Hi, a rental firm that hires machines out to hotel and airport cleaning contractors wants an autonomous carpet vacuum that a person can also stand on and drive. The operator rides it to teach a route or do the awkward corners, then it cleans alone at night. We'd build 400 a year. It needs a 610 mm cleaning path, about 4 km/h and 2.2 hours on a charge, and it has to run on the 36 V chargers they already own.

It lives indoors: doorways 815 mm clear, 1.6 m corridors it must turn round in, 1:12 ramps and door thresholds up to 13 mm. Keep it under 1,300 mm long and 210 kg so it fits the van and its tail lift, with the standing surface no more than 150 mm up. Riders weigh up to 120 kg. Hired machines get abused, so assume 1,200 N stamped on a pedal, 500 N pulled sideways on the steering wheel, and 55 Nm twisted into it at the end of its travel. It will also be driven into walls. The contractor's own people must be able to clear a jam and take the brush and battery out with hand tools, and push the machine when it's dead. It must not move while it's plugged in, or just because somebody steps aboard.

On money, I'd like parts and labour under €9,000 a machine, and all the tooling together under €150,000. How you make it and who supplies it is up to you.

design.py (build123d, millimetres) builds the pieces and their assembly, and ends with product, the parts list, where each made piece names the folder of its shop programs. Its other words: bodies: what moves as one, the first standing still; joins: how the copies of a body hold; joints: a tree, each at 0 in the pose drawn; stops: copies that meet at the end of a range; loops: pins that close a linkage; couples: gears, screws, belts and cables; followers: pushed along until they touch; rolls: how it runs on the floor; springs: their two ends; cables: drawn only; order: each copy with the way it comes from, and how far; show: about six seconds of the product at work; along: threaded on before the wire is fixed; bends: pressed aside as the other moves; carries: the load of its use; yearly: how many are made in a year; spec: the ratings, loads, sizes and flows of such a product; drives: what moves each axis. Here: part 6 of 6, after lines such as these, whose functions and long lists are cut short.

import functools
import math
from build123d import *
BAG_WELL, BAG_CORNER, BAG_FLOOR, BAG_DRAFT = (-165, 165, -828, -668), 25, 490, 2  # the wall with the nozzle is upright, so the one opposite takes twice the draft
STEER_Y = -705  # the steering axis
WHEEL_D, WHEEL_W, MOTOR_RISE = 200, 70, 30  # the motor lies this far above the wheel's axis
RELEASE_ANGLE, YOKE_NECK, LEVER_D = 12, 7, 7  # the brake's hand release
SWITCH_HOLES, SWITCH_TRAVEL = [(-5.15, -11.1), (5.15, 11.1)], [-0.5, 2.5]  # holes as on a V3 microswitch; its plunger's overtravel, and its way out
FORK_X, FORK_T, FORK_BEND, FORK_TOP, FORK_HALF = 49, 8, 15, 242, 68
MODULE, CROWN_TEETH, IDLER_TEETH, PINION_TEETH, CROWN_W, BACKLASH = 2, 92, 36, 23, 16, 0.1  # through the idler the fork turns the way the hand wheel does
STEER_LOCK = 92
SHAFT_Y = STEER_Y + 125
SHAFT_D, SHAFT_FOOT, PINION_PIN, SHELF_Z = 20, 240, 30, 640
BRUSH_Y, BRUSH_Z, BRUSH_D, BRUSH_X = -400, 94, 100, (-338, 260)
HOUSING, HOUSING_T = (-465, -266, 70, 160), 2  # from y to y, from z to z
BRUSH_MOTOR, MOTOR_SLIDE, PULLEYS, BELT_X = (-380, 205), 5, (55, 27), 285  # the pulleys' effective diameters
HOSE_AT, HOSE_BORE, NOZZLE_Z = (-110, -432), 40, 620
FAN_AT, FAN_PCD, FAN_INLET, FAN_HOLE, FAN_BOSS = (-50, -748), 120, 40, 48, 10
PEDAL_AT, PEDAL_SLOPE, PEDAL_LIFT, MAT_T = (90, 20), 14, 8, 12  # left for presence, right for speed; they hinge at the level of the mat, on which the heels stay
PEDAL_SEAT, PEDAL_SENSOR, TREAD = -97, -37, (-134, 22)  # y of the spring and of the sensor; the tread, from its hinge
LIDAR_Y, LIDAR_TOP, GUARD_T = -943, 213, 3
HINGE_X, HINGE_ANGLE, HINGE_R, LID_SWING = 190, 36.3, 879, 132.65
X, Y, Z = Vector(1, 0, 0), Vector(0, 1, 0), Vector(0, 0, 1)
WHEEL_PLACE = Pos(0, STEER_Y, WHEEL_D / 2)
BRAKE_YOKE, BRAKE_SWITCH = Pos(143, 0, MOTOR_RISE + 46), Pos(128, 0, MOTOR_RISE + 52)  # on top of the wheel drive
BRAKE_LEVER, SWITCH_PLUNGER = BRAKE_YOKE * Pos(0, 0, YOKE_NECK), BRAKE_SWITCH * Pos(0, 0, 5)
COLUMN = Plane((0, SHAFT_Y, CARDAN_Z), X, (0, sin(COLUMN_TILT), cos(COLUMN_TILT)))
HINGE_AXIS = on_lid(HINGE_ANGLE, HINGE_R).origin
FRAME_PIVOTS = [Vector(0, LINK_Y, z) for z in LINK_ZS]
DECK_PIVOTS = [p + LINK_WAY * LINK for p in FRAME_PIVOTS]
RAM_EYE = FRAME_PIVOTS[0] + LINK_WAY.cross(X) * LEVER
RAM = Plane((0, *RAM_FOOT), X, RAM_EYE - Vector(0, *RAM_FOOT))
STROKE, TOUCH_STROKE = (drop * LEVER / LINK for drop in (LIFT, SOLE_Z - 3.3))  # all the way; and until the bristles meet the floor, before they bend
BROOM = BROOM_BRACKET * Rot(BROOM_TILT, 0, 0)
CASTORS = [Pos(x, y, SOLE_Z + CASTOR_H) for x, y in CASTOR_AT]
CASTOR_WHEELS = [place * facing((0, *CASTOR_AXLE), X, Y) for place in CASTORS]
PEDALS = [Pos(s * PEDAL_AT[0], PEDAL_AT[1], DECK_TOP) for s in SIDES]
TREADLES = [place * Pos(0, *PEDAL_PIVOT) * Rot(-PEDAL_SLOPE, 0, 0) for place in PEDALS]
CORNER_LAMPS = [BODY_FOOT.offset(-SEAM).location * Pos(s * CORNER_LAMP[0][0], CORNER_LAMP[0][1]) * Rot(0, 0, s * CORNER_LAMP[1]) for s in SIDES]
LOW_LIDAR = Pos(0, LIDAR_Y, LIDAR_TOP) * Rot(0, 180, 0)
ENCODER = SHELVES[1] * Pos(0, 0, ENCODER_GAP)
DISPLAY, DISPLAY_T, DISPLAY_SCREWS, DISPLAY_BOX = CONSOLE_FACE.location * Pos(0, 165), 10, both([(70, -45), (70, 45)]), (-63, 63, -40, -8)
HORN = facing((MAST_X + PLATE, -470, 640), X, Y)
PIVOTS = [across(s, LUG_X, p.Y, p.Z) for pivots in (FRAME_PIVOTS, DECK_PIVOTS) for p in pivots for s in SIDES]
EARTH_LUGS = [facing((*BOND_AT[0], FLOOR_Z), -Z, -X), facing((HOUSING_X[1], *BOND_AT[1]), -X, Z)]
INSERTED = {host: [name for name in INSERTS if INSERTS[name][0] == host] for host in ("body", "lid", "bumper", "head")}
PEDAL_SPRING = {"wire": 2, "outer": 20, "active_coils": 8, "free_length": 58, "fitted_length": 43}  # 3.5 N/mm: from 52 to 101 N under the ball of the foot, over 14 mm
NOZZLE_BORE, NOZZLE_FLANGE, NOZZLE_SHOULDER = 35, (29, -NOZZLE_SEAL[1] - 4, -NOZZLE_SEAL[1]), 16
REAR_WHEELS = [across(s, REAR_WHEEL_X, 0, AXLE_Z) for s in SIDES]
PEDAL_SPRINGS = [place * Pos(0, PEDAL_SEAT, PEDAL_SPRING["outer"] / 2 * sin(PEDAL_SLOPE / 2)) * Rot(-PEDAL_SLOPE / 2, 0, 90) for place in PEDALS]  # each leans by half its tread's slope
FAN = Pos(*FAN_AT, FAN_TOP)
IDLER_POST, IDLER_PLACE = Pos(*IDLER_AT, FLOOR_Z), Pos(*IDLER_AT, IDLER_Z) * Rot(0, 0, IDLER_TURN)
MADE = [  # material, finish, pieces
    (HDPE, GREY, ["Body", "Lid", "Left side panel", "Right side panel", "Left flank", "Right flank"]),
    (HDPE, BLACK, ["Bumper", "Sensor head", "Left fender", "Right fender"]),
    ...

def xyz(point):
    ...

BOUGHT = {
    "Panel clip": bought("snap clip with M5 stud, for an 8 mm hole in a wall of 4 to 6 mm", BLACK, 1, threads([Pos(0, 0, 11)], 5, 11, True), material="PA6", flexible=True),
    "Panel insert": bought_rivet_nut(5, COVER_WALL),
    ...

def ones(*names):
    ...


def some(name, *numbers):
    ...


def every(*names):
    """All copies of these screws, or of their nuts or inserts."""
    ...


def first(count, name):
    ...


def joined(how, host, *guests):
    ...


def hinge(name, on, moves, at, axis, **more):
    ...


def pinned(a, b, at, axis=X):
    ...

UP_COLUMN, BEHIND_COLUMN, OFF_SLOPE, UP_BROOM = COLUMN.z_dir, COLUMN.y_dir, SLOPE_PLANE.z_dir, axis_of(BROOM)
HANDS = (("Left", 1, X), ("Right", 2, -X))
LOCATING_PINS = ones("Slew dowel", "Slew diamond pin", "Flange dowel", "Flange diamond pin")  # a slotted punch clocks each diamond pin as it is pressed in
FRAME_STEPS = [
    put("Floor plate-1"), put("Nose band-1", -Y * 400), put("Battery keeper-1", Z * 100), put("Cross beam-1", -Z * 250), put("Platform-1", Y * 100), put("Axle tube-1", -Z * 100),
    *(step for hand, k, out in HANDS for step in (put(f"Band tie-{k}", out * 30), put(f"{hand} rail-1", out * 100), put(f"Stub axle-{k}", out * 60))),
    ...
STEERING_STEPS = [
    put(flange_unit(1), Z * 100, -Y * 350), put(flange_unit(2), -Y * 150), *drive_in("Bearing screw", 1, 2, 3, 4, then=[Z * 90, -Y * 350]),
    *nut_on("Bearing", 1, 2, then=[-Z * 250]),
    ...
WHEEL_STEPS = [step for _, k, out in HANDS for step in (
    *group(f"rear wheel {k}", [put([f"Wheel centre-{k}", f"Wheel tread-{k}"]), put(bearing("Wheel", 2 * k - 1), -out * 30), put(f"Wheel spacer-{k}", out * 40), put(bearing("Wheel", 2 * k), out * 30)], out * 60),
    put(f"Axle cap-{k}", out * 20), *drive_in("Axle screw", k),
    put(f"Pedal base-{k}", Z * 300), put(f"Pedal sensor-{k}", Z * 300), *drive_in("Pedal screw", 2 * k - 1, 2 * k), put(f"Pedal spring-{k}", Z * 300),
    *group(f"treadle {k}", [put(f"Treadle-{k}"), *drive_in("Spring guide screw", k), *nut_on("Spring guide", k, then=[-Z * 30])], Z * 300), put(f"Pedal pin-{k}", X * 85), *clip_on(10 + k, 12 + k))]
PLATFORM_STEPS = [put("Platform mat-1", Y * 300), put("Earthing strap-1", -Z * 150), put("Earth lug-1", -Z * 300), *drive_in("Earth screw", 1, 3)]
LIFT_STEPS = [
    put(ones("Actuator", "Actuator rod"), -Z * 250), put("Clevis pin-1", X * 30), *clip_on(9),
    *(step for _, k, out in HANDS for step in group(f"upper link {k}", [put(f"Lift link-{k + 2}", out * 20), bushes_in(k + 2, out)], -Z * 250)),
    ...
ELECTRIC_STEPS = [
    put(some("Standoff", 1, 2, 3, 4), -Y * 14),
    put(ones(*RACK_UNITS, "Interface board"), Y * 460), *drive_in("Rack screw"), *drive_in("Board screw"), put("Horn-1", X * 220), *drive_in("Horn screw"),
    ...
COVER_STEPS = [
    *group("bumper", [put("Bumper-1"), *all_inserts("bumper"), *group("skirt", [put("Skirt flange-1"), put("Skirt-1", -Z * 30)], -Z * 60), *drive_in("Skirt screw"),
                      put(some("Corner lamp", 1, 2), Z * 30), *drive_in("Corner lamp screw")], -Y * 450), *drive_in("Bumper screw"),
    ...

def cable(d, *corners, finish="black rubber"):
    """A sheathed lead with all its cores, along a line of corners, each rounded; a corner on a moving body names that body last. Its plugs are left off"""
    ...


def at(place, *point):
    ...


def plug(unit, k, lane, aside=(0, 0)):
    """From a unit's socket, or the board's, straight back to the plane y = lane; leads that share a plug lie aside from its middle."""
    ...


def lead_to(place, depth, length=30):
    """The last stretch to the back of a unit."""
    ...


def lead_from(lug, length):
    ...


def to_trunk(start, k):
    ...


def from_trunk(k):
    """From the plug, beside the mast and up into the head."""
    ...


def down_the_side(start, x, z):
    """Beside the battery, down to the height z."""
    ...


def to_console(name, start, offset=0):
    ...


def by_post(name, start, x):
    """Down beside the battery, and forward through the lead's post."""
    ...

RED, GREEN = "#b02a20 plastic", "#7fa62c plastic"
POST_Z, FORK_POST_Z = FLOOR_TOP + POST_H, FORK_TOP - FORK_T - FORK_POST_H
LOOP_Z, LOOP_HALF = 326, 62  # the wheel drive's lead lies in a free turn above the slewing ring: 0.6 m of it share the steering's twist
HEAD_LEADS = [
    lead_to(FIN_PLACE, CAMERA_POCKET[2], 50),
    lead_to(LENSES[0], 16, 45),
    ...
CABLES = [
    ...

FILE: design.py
    cable(3, *((*at(WHEEL_PLACE * BRAKE_SWITCH, x, 0, z), "fork") for x, z in ((0, 10), (0, 30), (-30, 30), (-30, 1)))),
    cable(4, *lead_from(EARTH_LUGS[0], 35), (150, -300, 235), (205, -322, 240, "deck"), *((*point, "deck") for point in lead_from(EARTH_LUGS[1], 45)[::-1]), finish=GREEN),
    cable(3, *to_console("Stop button", plug("Board", "Stop button", -240), 4)),
    cable(3, *to_console("Stop button", plug("Controller", 9, -229), -4)),
    cable(3, *to_console("Start button", plug("Board", "Start button", -234))),
    cable(4, *plug("Computer", 2, -200), (0, -200, 900), *lead_to(DISPLAY * Pos(0, sum(DISPLAY_BOX[2:]) / 2), 25)),
    cable(4, *plug("Computer", 3, -206), (-20, -206, 935), (0, -330, 940), at(ENCODER, 0, 52, 104), at(ENCODER, 0, 52, 71)),
    cable(5, *plug("Steering amplifier", 0, -240), (56, -240, 730), (56, -340, 730), *(COLUMN.from_local_coords((0, v, 80)) for v in (150, 104))),
    cable(3, *plug("Board", "Horn", -262), (-8, -262, 640), (-8, -325, 640), (-8, -400, 720), (95, -400, 720), (95, -400, 640), at(HORN, 21, 0, 15)),
    *(cable(3.5, *to_trunk(plug("Computer", 5 + k, -205), k)) for k in range(7)),
    *(cable(3, *to_trunk(plug("Board", f"{hand} wing lamp", -226), 6 + k)) for hand, k, _ in HANDS),
    *(cable(3.5 if k < 7 else 3, *from_trunk(k), *lead) for k, lead in enumerate(HEAD_LEADS)),
    cable(4, *down_the_side(plug("Computer", 4, -174), 160, 312), (160, -640, 312), (100, -700, 350), (55, -730, 352), (60, -835, 345), *((x, y, LIDAR_TOP - 10) for x, y in ((60, -835), (45, -885), (0, -885))), at(LOW_LIDAR, 0, 25, 10)),
    cable(9, *by_post("Wheel drive", plug("Controller", 6, -205), -165), (-165, -530, POST_Z), (-115, -555, 372), (-LOOP_HALF + 12, -555, 372), (-LOOP_HALF, -640, LOOP_Z),
          *((x * LOOP_HALF, STEER_Y + y * LOOP_HALF, LOOP_Z) for x, y in ((-1, -1), (1, -1), (1, 1), (0, 1), (0, 0))),
          *((x, STEER_Y - y, FORK_POST_Z, "fork") for x, y in ((0, 0), (0, 92), (88, 92))), (88, STEER_Y, 220, "fork"), (88, STEER_Y, WHEEL_D / 2 + MOTOR_RISE + 53, "fork")),
    cable(7, *down_the_side(plug("Controller", 5, -195), -180, 380), (-180, -650, 380), (FAN_AT[0], -650, 380), (FAN_AT[0], FAN_AT[1] + 45, 380)),
    cable(7, *by_post("Brush motor", plug("Controller", 3, -188), 170), (170, -500, POST_Z), (170, -500, 255), (215, -520, 205), (170, -490, 178, "deck"), (170, -450, BRUSH_MOTOR[1], "deck"),
          (170, BRUSH_MOTOR[0] - 38, BRUSH_MOTOR[1], "deck")),
    cable(4, *by_post("Actuator", plug("Controller", 4, -222), -184), (-196, -500, POST_Z), (-196, -500, 225), (-50, -490, 215), *((*at(RAM.location, x, 40, 100), "actuator") for x in (-50, -20))),
    cable(3, *by_post("Side broom", plug("Controller", 8, -226), -190), (-205, -500, POST_Z), (-205, -500, 240), (-160, -530, 225), (-190, -566, 200, "deck"), *((*at(BROOM, 76, 0, z), "deck") for z in (85, 32))),
    *(cable(3, *down_the_side(plug("Board", f"{hand} corner lamp", -214), out.X * 188, 420), (out.X * 188, -720, 420), at(CORNER_LAMPS[k - 1], 0, 50, 14), at(CORNER_LAMPS[k - 1], 0, 2, 14)) for hand, k, out in HANDS),
    *(cable(3, *down_the_side(plug("Board", f"{hand} pedal", -200), out.X * 194, 150), (out.X * (PEDAL_AT[0] + 30), -200, 150), (out.X * (PEDAL_AT[0] + 30), -130, 150), at(PEDALS[k - 1], 17 * out.X, -124, 13),
            at(PEDALS[k - 1], 17 * out.X, PEDAL_SENSOR - 32, 13), at(PEDALS[k - 1], 7 * out.X, PEDAL_SENSOR - 9, 13)) for hand, k, out in HANDS),
]

product = {
    "name": "Autonomous stand-on carpet vacuum",
    "yearly": 400,
    "pieces": {name: {"folder": name.lower().replace(" ", "_"), "material": material, "finish": finish} for material, finish, names in MADE for name in names} | BOUGHT,
    "bodies": {
        "frame": ["Floor plate-1"],
        "fork": ones("Fork", "Crown gear", "Slewing inner ring", "Wheel drive", "Brake switch", "Short cable post", "Fork bush") + every("Fork screw", "Drive screw", "Switch screw"),
        "drive wheel": ones("Wheel hub", "Tyre"),
        "brake lever": ones("Brake yoke", "Brake lever"),
        "plunger": ["Switch plunger-1"],
        "idler": ones("Idler gear", "Idler bush"),
        "pinion shaft": ones("Pinion", "Lower shaft", "Yoke") + [f"{name}-{k}" for name in ("Cross pin", "Bearing insert", "Bearing set screw") for k in (1, 2)],
        "cross": ["Cross-1"],
        "column": ones("Column", "Motor key", "Wheel key", "Gearmotor shaft", "Encoder hub", "Collar", "Hand wheel", "Wheel washer", "Wheel nut", "Wheel cap") + every("Encoder set screw", "Cap screw")
        + ["Yoke-2", "Cross pin-3", "Bearing insert-3", "Bearing set screw-3"],
        **{f"{hand.lower()} wheel": [f"Wheel centre-{k}", f"Wheel tread-{k}", *some("Wheel outer ring", 2 * k - 1, 2 * k)] for hand, k, _ in HANDS},
        **{f"{hand.lower()} treadle": [f"Treadle-{k}", f"Spring guide screw-{k}", f"Spring guide nut-{k}"] for hand, k, _ in HANDS},
        "lift arm": ["Lift lever-1"] + some("Torque tube", 1, 2) + some("Lift link", 1, 2) + some("Link bush", 1, 2, 5, 6),
        **{f"{hand.lower()} upper link": [f"Lift link-{k + 2}", *some("Link bush", k + 2, k + 6)] for hand, k, _ in HANDS},
        "actuator": ["Actuator-1", "Clevis pin-1", "Pin clip-9"],
        "rod": ["Actuator rod-1", "Clevis pin-2", "Pin clip-10"],
        "deck": ones("Deck housing", "Drive wall", "Door wall", "Brush door", "Hose spigot", "Broom bracket", "Debris tray", "Belt cover", "Bearing boss", "Idler stub", "Idler clip", "Brush motor", "Belt", "Broom motor")
        + ones("Brush shroud", "Tray guide", "Tray end", "Tray face", "Litter flap", "Deck flap") + first(2, "Bracket stud") + first(2, "Bracket nut") + ["Earth lug-2", "Earth screw-2"]
        + [copy for part in ("arm", "stem", "setting nut", "lock nut") for copy in first(3, f"Castor {part}")]
        + some("Deck lug", 1, 2) + first(3, "Cover spacer") + some("Brush outer ring", 1, 2) + some("Brush inner ring", 3, 4) + some("Link pin", 5, 6, 7, 8) + some("Pin clip", 5, 6, 7, 8)
        + first(2, "End flap") + first(4, "End flap washer") + first(2, "Flap strip") + first(8, "Flap stud") + first(8, "Flap nut") + first(3, "Belt cover washer")
        + every("Boss screw", "Motor screw", "Belt cover screw", "Door screw", "Door nut", "Idler screw", "Tray screw", "Tray nut", "End flap screw", "Broom motor screw"),
        **{f"castor {part} {k}": [f"Castor {part}-{k}"] for k in (1, 2, 3) for part in ("fork", "wheel")},
        "brush": ones("Brush", "Brush spindle", "Spindle spacer", "Drive hub", "Drive pin", "Idler hub", "Idler ring", "Brush pulley", "Spindle key", "Spindle washer", "Spindle screw, thread lock")
        + some("Brush inner ring", 1, 2) + some("Brush outer ring", 3, 4),
        "brush rotor": ones("Brush motor shaft", "Motor pulley", "Pulley set screw"),
        "broom": ones("Broom shaft", "Side broom", "Broom screw"),
        "impeller": ["Impeller-1"],
        "lid": ["Lid-1", *some("Lid leaf", 1, 2), *every("Leaf insert", "Leaf screw")],
    },
    "joins": [
        *joined("weld", "Floor plate-1", *ones("Left rail", "Right rail", "Nose band", "Platform", "Actuator lug", "Battery keeper", "Cross beam", "Mast brace", "Post hanger"), *(f"{name}-{k}" for name in ("Mast plate", "Link hanger", "Steering stop") for k in (1, 2))),
        *joined("weld", "Platform-1", "Axle tube-1", *some("Link hanger", 1, 2)),
        *(join for hand, k, _ in HANDS for join in joined("weld", f"{hand} rail-1", "Platform-1", "Axle tube-1", "Cross beam-1", f"Stub axle-{k}", f"Band tie-{k}")),
        *joined("weld", "Nose band-1", *some("Band tie", 1, 2), *some("Mast plate", 1, 2)),
        *(join for k in (1, 2) for join in joined("weld", f"Mast plate-{k}", *ones("Bearing shelf", "Top shelf", "Motor shelf", "Mast brace", "Head carrier", "Rack plate"))),
        *joined("weld", "Torque tube-1", "Lift lever-1", *some("Lift link", 1, 2)), *joined("weld", "Torque tube-2", *some("Lift link", 1, 2)),
        *joined("weld", "Deck housing-1", *ones("Drive wall", "Door wall", "Brush shroud", "Tray guide", "Hose spigot"), *some("Deck lug", 1, 2), *first(3, "Castor arm")),
        *(join for wall in ones("Drive wall", "Door wall") for join in joined("weld", wall, *ones("Brush shroud", "Tray guide"))),
        *joined("weld", "Debris tray-1", *ones("Tray end", "Tray face")),
        ["Skirt-1", "Skirt flange-1", "weld"],
        ["Post hanger-1", "Cross beam-1", "weld"],
        ["Platform mat-1", "Platform-1", "glue"], ["Lid seal-1", "Body-1", "glue"], ["Fan gasket-1", "Fan-1", "glue"],
        ["Guard filter-1", "Bag shelf-1", "rests"], ["Bag shelf-1", "Body-1", "rests"],
        *(join for moulding, host in (("body", "Body-1"), ("lid", "Lid-1"), ("bumper", "Bumper-1"), ("head", "Sensor head-1"))
          for join in joined("stake", host, *every(*(f"{name} insert" for name in INSERTED[moulding])))),
        *(join for hand, k, _ in HANDS for part in ("Fender", "Flank") for join in joined("stake", f"{hand} {part.lower()}-1", *some(f"{part} insert", 3 * k - 2, 3 * k - 1, 3 * k))),
        *(join for hand, k, _ in HANDS for join in joined("stake", f"{hand} side panel-1", *some("Panel insert", *range(4 * k - 3, 4 * k + 1)))),
        # Clinched: the sheet flows into a groove of each nut, stud and standoff, which is drawn plain
        *joined("press", "Door wall-1", *every("Door nut", "Tray nut")), *joined("press", "Tray guide-1", *first(4, "Flap stud")),
        *joined("press", "Deck housing-1", *some("Flap stud", *range(5, 9)), *first(2, "Bracket stud")),
        *joined("press", "Rack plate-1", *first(4, "Standoff")),
        *joined("snap", "Body-1", *first(8, "Panel clip")),
        *(join for k in (1, 2) for join in joined("press", f"Wheel centre-{k}", *some("Wheel outer ring", 2 * k - 1, 2 * k))),
        *(join for k in (1, 2, 3, 4) for join in joined("press", f"Lift link-{k}", *some("Link bush", k, k + 4))),
        *joined("press", "Floor plate-1", *first(5, "Cable bush"), *ones("Large cable bush", "Hose bush", "Exhaust filter")), *joined("press", "Rack plate-1", *some("Cable bush", 6, 7)), *joined("press", "Platform-1", *some("Small cable bush", 1, 2)),
        ["Cross pin-1", "Pinion-1", "press"], ["Cross pin-2", "Yoke-1", "press"], ["Cross pin-3", "Yoke-2", "press"], *joined("press", "Lower shaft-1", *some("Cross pin", 1, 2)), ["Cross pin-3", "Column-1", "press"],
        ["Collar-1", "Column-1", "clamp"], ["Idler bush-1", "Idler gear-1", "press"], ["Fork bush-1", "Fork-1", "press"], *joined("press", "Floor plate-1", *LOCATING_PINS),
        *joined("press", "Brush spindle-1", *some("Brush inner ring", 1, 2), "Drive pin-1"),
        *joined("press", "Idler hub-1", *some("Brush outer ring", 3, 4), "Idler ring-1"), ["Idler ring-1", "Brush-1", "press"],
        ["Muffler-1", "Fan-1", "press"], ["Hose clip-3", "Muffler-1", "clamp"], ["Relief valve-1", "Body-1", "press"],
        ["Bag-1", "Bag nozzle-1", "press"], ["Hose-1", "Bag nozzle-1", "press"], *joined("clamp", "Hose-1", *first(2, "Hose clip")),
    ],

    # The hinges of the steering shafts and of the lift linkage have no range of their own: they follow "steer" and "lift".
    "joints": [
        hinge("steer", "frame", "fork", (0, STEER_Y, FORK_TOP), Z, range=[-STEER_LOCK, STEER_LOCK]),
        hinge("traction", "fork", "drive wheel", WHEEL_PLACE.position, X),
        hinge("brake release", "fork", "brake lever", (WHEEL_PLACE * BRAKE_YOKE).position, Y, range=[0, RELEASE_ANGLE], holds_by=["Brake yoke-1", "Wheel drive-1"]),
        {"name": "brake switch", "type": "slide", "on": "fork", "moves": "plunger", "at": xyz((WHEEL_PLACE * SWITCH_PLUNGER).position), "axis": xyz(X), "range": SWITCH_TRAVEL},
        hinge("idler", "frame", "idler", IDLER_PLACE.position, Z),
        hinge("pinion", "frame", "pinion shaft", (0, SHAFT_Y, SHAFT_FOOT), Z),
        hinge("cross", "pinion shaft", "cross", COLUMN.origin, X),
        hinge("hand wheel", "frame", "column", COLUMN.origin, UP_COLUMN),
        *(hinge(f"{hand.lower()} wheel", "frame", f"{hand.lower()} wheel", REAR_WHEELS[k - 1].position, X) for hand, k, _ in HANDS),
        *(hinge(f"{hand.lower()} pedal", "frame", f"{hand.lower()} treadle", TREADLES[k - 1].position, X, range=[0, PEDAL_LIFT]) for hand, k, _ in HANDS),
        hinge("lift arm", "frame", "lift arm", FRAME_PIVOTS[0], X),
        hinge("deck", "lift arm", "deck", DECK_PIVOTS[0], X),
        *(hinge(f"{hand.lower()} upper link", "frame", f"{hand.lower()} upper link", PIVOTS[k + 1].position, X) for hand, k, _ in HANDS),
        hinge("actuator foot", "frame", "actuator", RAM.origin, X),
        {"name": "lift", "type": "slide", "on": "actuator", "moves": "rod", "at": xyz(RAM_EYE), "axis": xyz(-RAM.z_dir), "range": [0, STROKE]},
        hinge("brush", "deck", "brush", (0, BRUSH_Y, BRUSH_Z), X),
        hinge("brush rotor", "deck", "brush rotor", (BELT_X, *BRUSH_MOTOR), X),
        hinge("broom", "deck", "broom", BROOM.position, UP_BROOM),
        *(hinge(f"castor swivel {k}", "deck", f"castor fork {k}", place.position, Z) for k, place in enumerate(CASTORS, 1)),
        *(hinge(f"castor wheel {k}", f"castor fork {k}", f"castor wheel {k}", place.position, X) for k, place in enumerate(CASTOR_WHEELS, 1)),
        hinge("fan", "frame", "impeller", FAN.position, Z),
        hinge("lid", "frame", "lid", HINGE_AXIS, -X, range=[0, LID_SWING], holds_by=["Body leaf-1", "Lid leaf-1"]),  # and the second hinge likewise
    ],
    "stops": [
        *({"joint": "steer", "at": out.X * STEER_LOCK, "between": ["Fork-1", f"Steering stop-{k}"]} for _, k, out in HANDS),
        *({"joint": f"{hand.lower()} pedal", "at": angle, "between": [f"Treadle-{k}", "Platform-1"]} for hand, k, _ in HANDS for angle in (0, PEDAL_LIFT)),
        *({"joint": "lift", "at": end, "between": ["Actuator rod-1", "Actuator-1"]} for end in (0, STROKE)),  # its end switches
        *({"joint": "brake release", "at": end, "between": ["Brake yoke-1", "Wheel drive-1"]} for end in (0, RELEASE_ANGLE)),  # its latch lies inside the brake
        *({"joint": "brake switch", "at": end, "between": ["Switch plunger-1", "Brake switch-1"]} for end in SWITCH_TRAVEL),
        {"joint": "lid", "at": LID_SWING, "between": ["Lid-1", "Lidar guard-1"]},
    ],
    "loops": [
        pinned("cross", "column", COLUMN.origin + BEHIND_COLUMN * 14, BEHIND_COLUMN),
        pinned("rod", "lift arm", RAM_EYE),  # the pin lies at the loaded end of a slot, in which the deck can float up
        *(pinned(f"{hand.lower()} upper link", "deck", PIVOTS[k + 5].position) for hand, k, _ in HANDS),
    ],
    "couples": [
        {"follows": "idler", "drive": "steer", "ratio": -CROWN_TEETH / IDLER_TEETH, "between": ["Idler gear-1", "Crown gear-1"]},
        {"follows": "pinion", "drive": "idler", "ratio": -IDLER_TEETH / PINION_TEETH, "between": ["Pinion-1", "Idler gear-1"]},
        {"follows": "brush rotor", "drive": "brush", "between": ["Motor pulley-1", "Brush pulley-1"], "belt": "Belt-1"},
    ],
    "followers": [{"joint": "brake switch", "between": ["Switch plunger-1", "Brake lever-1"], "toward": 1}],
    "springs": [{"copy": f"Pedal spring-{k}", "from": ["frame", xyz(PEDAL_SPRINGS[k - 1].position)],
                 "to": [f"{hand.lower()} treadle", xyz(at(PEDAL_SPRINGS[k - 1], 0, 0, PEDAL_SPRING["fitted_length"]))]} for hand, k, _ in HANDS],
    "bends": [["Hose-1", "Hose spigot-1"]],
    "rolls": {"along": [0, -1, 0], "wheels": [["traction", "Tyre-1"], ["left wheel", "Wheel tread-1"], ["right wheel", "Wheel tread-2"]]},
    "drives": [
        {"joint": "traction", "by": ["Wheel drive-1", "Wheel hub-1"], "rated": 30, "peak": 70, "speed": 640, "brake": True},
        {"joint": "hand wheel", "by": ["Steering gearmotor-1", "Gearmotor shaft-1"], "rated": 10, "peak": 15, "speed": 200},
        {"joint": "lift", "by": ["Actuator-1", "Actuator rod-1"], "rated": 1500, "peak": 2000, "speed": 5, "brake": True},
        {"joint": "brush", "by": ["Brush motor-1", "Brush motor shaft-1"], "rated": 2, "peak": 5, "speed": 9000},
        {"joint": "broom", "by": ["Broom motor-1", "Broom shaft-1"], "rated": 0.8, "peak": 2.5, "speed": 600},
        {"joint": "fan", "by": ["Fan-1", "Impeller-1"], "rated": 0.22, "peak": 0.6, "speed": 96000},
    ],
    "carries": [{"on": ["Platform mat-1"], "newtons": 1200}],
    "spec": {"grams": 195000, "volts": 36, "watts": 1150, "run_hours": 2.2,
             "loads": [{"on": "Treadle-1", "newtons": 1200, "way": [0, 0, -1]}, {"joint": "hand wheel", "newton_metres": 55}, {"on": "Hand wheel-1", "newtons": 500, "way": [1, 0, 0]}],
             # From the brush chamber into the bag; the air goes on through the fleece, the guard filter, the fan and the muffler, whose pores aren't drawn
             "flows": [{"of": "air", "in": [*HOSE_AT, HOUSING[3] + 2], "out": [HOSE_AT[0], BAG_WELL[3] - 26, NOZZLE_Z], "bore": NOZZLE_BORE - 1}]},
    # 36 V, 33 A running and 60 A fused: battery, fuse, contactor, controller. The controller feeds the wheel drive with its brake and encoder (one hybrid cable
    # through the slewing ring), the brush motor, the side broom (limited to 1.6 A), the fan and the actuator.
    # The key switch wakes it from the battery's fused auxiliary output, and it charges its capacitors from there before the contactor closes.
    # Steering, 36 V, 4 A and 10 A fused: contactor, second fuse, amplifier, and back by the controller's second minus terminal. The amplifier feeds the gearmotor and reads
    # its Hall sensors through one lead. The computer reads the steering encoder and sends the amplifier its set-point by CAN; the controller's enable output frees it.
    # 12 V, 12 A: key switch, converter. It feeds the computer, which feeds and reads the lidars, the cameras (the head's leads pass one plug on the rack), the steering
    # encoder (5 V) and the display and talks to the controller by CAN; and the interface board (1.2 A, fused at 3), which reads the start button and the pedals, passes
    # the pedals' signals on to the controller by wire, and drives the lamps, the horn and the contactor's coil. The controller takes the speed pedal only when the
    # presence pedal is down and it has since been let go, so stepping aboard starts nothing.
    # The stop button has two channels. One lies in series with the coil, the other at the controller's safe stop input, which also drops the amplifier's enable: either
    # cuts every drive and lets the brake close, and the computer stays on. The board reads the contactor's mirror contact, and does not start again after a welded pole.
    # The charging socket goes to the battery; its interlock lies in series with the coil too, so nothing moves while the charger is plugged in. So does the switch at
    # the brake's lever: its lead joins two cores of the hybrid cable at the wheel drive, and they branch off to the board at the controller's plug.
    # Static: a green lead bonds the deck, and through the spigot the hose, to the frame, whose strap trails on the floor. The board's supply and inputs have clamps.
    "cables": CABLES,
    "order": FRAME_STEPS + STEERING_STEPS + WHEEL_STEPS + PLATFORM_STEPS + LIFT_STEPS + ELECTRIC_STEPS + COVER_STEPS,
    "show": [
        {"move": {"lift": TOUCH_STROKE, "fan": 720}, "seconds": 1},
        {"move": {"roll": 700, "brush": -1440, "broom": 540, "fan": 3600}, "seconds": 2.2, "steady": True},
        {"move": {"steer": 70, "brush": -2160, "broom": 810, "fan": 5040}, "seconds": 1.1},
        {"move": {"steer": -40, "brush": -2880, "broom": 1080, "fan": 6480}, "seconds": 1.2},
        {"move": {"steer": 0, "lift": 0}, "seconds": 0.8},
        {"move": {"lid": 60}, "seconds": 0.8},
    ],
}
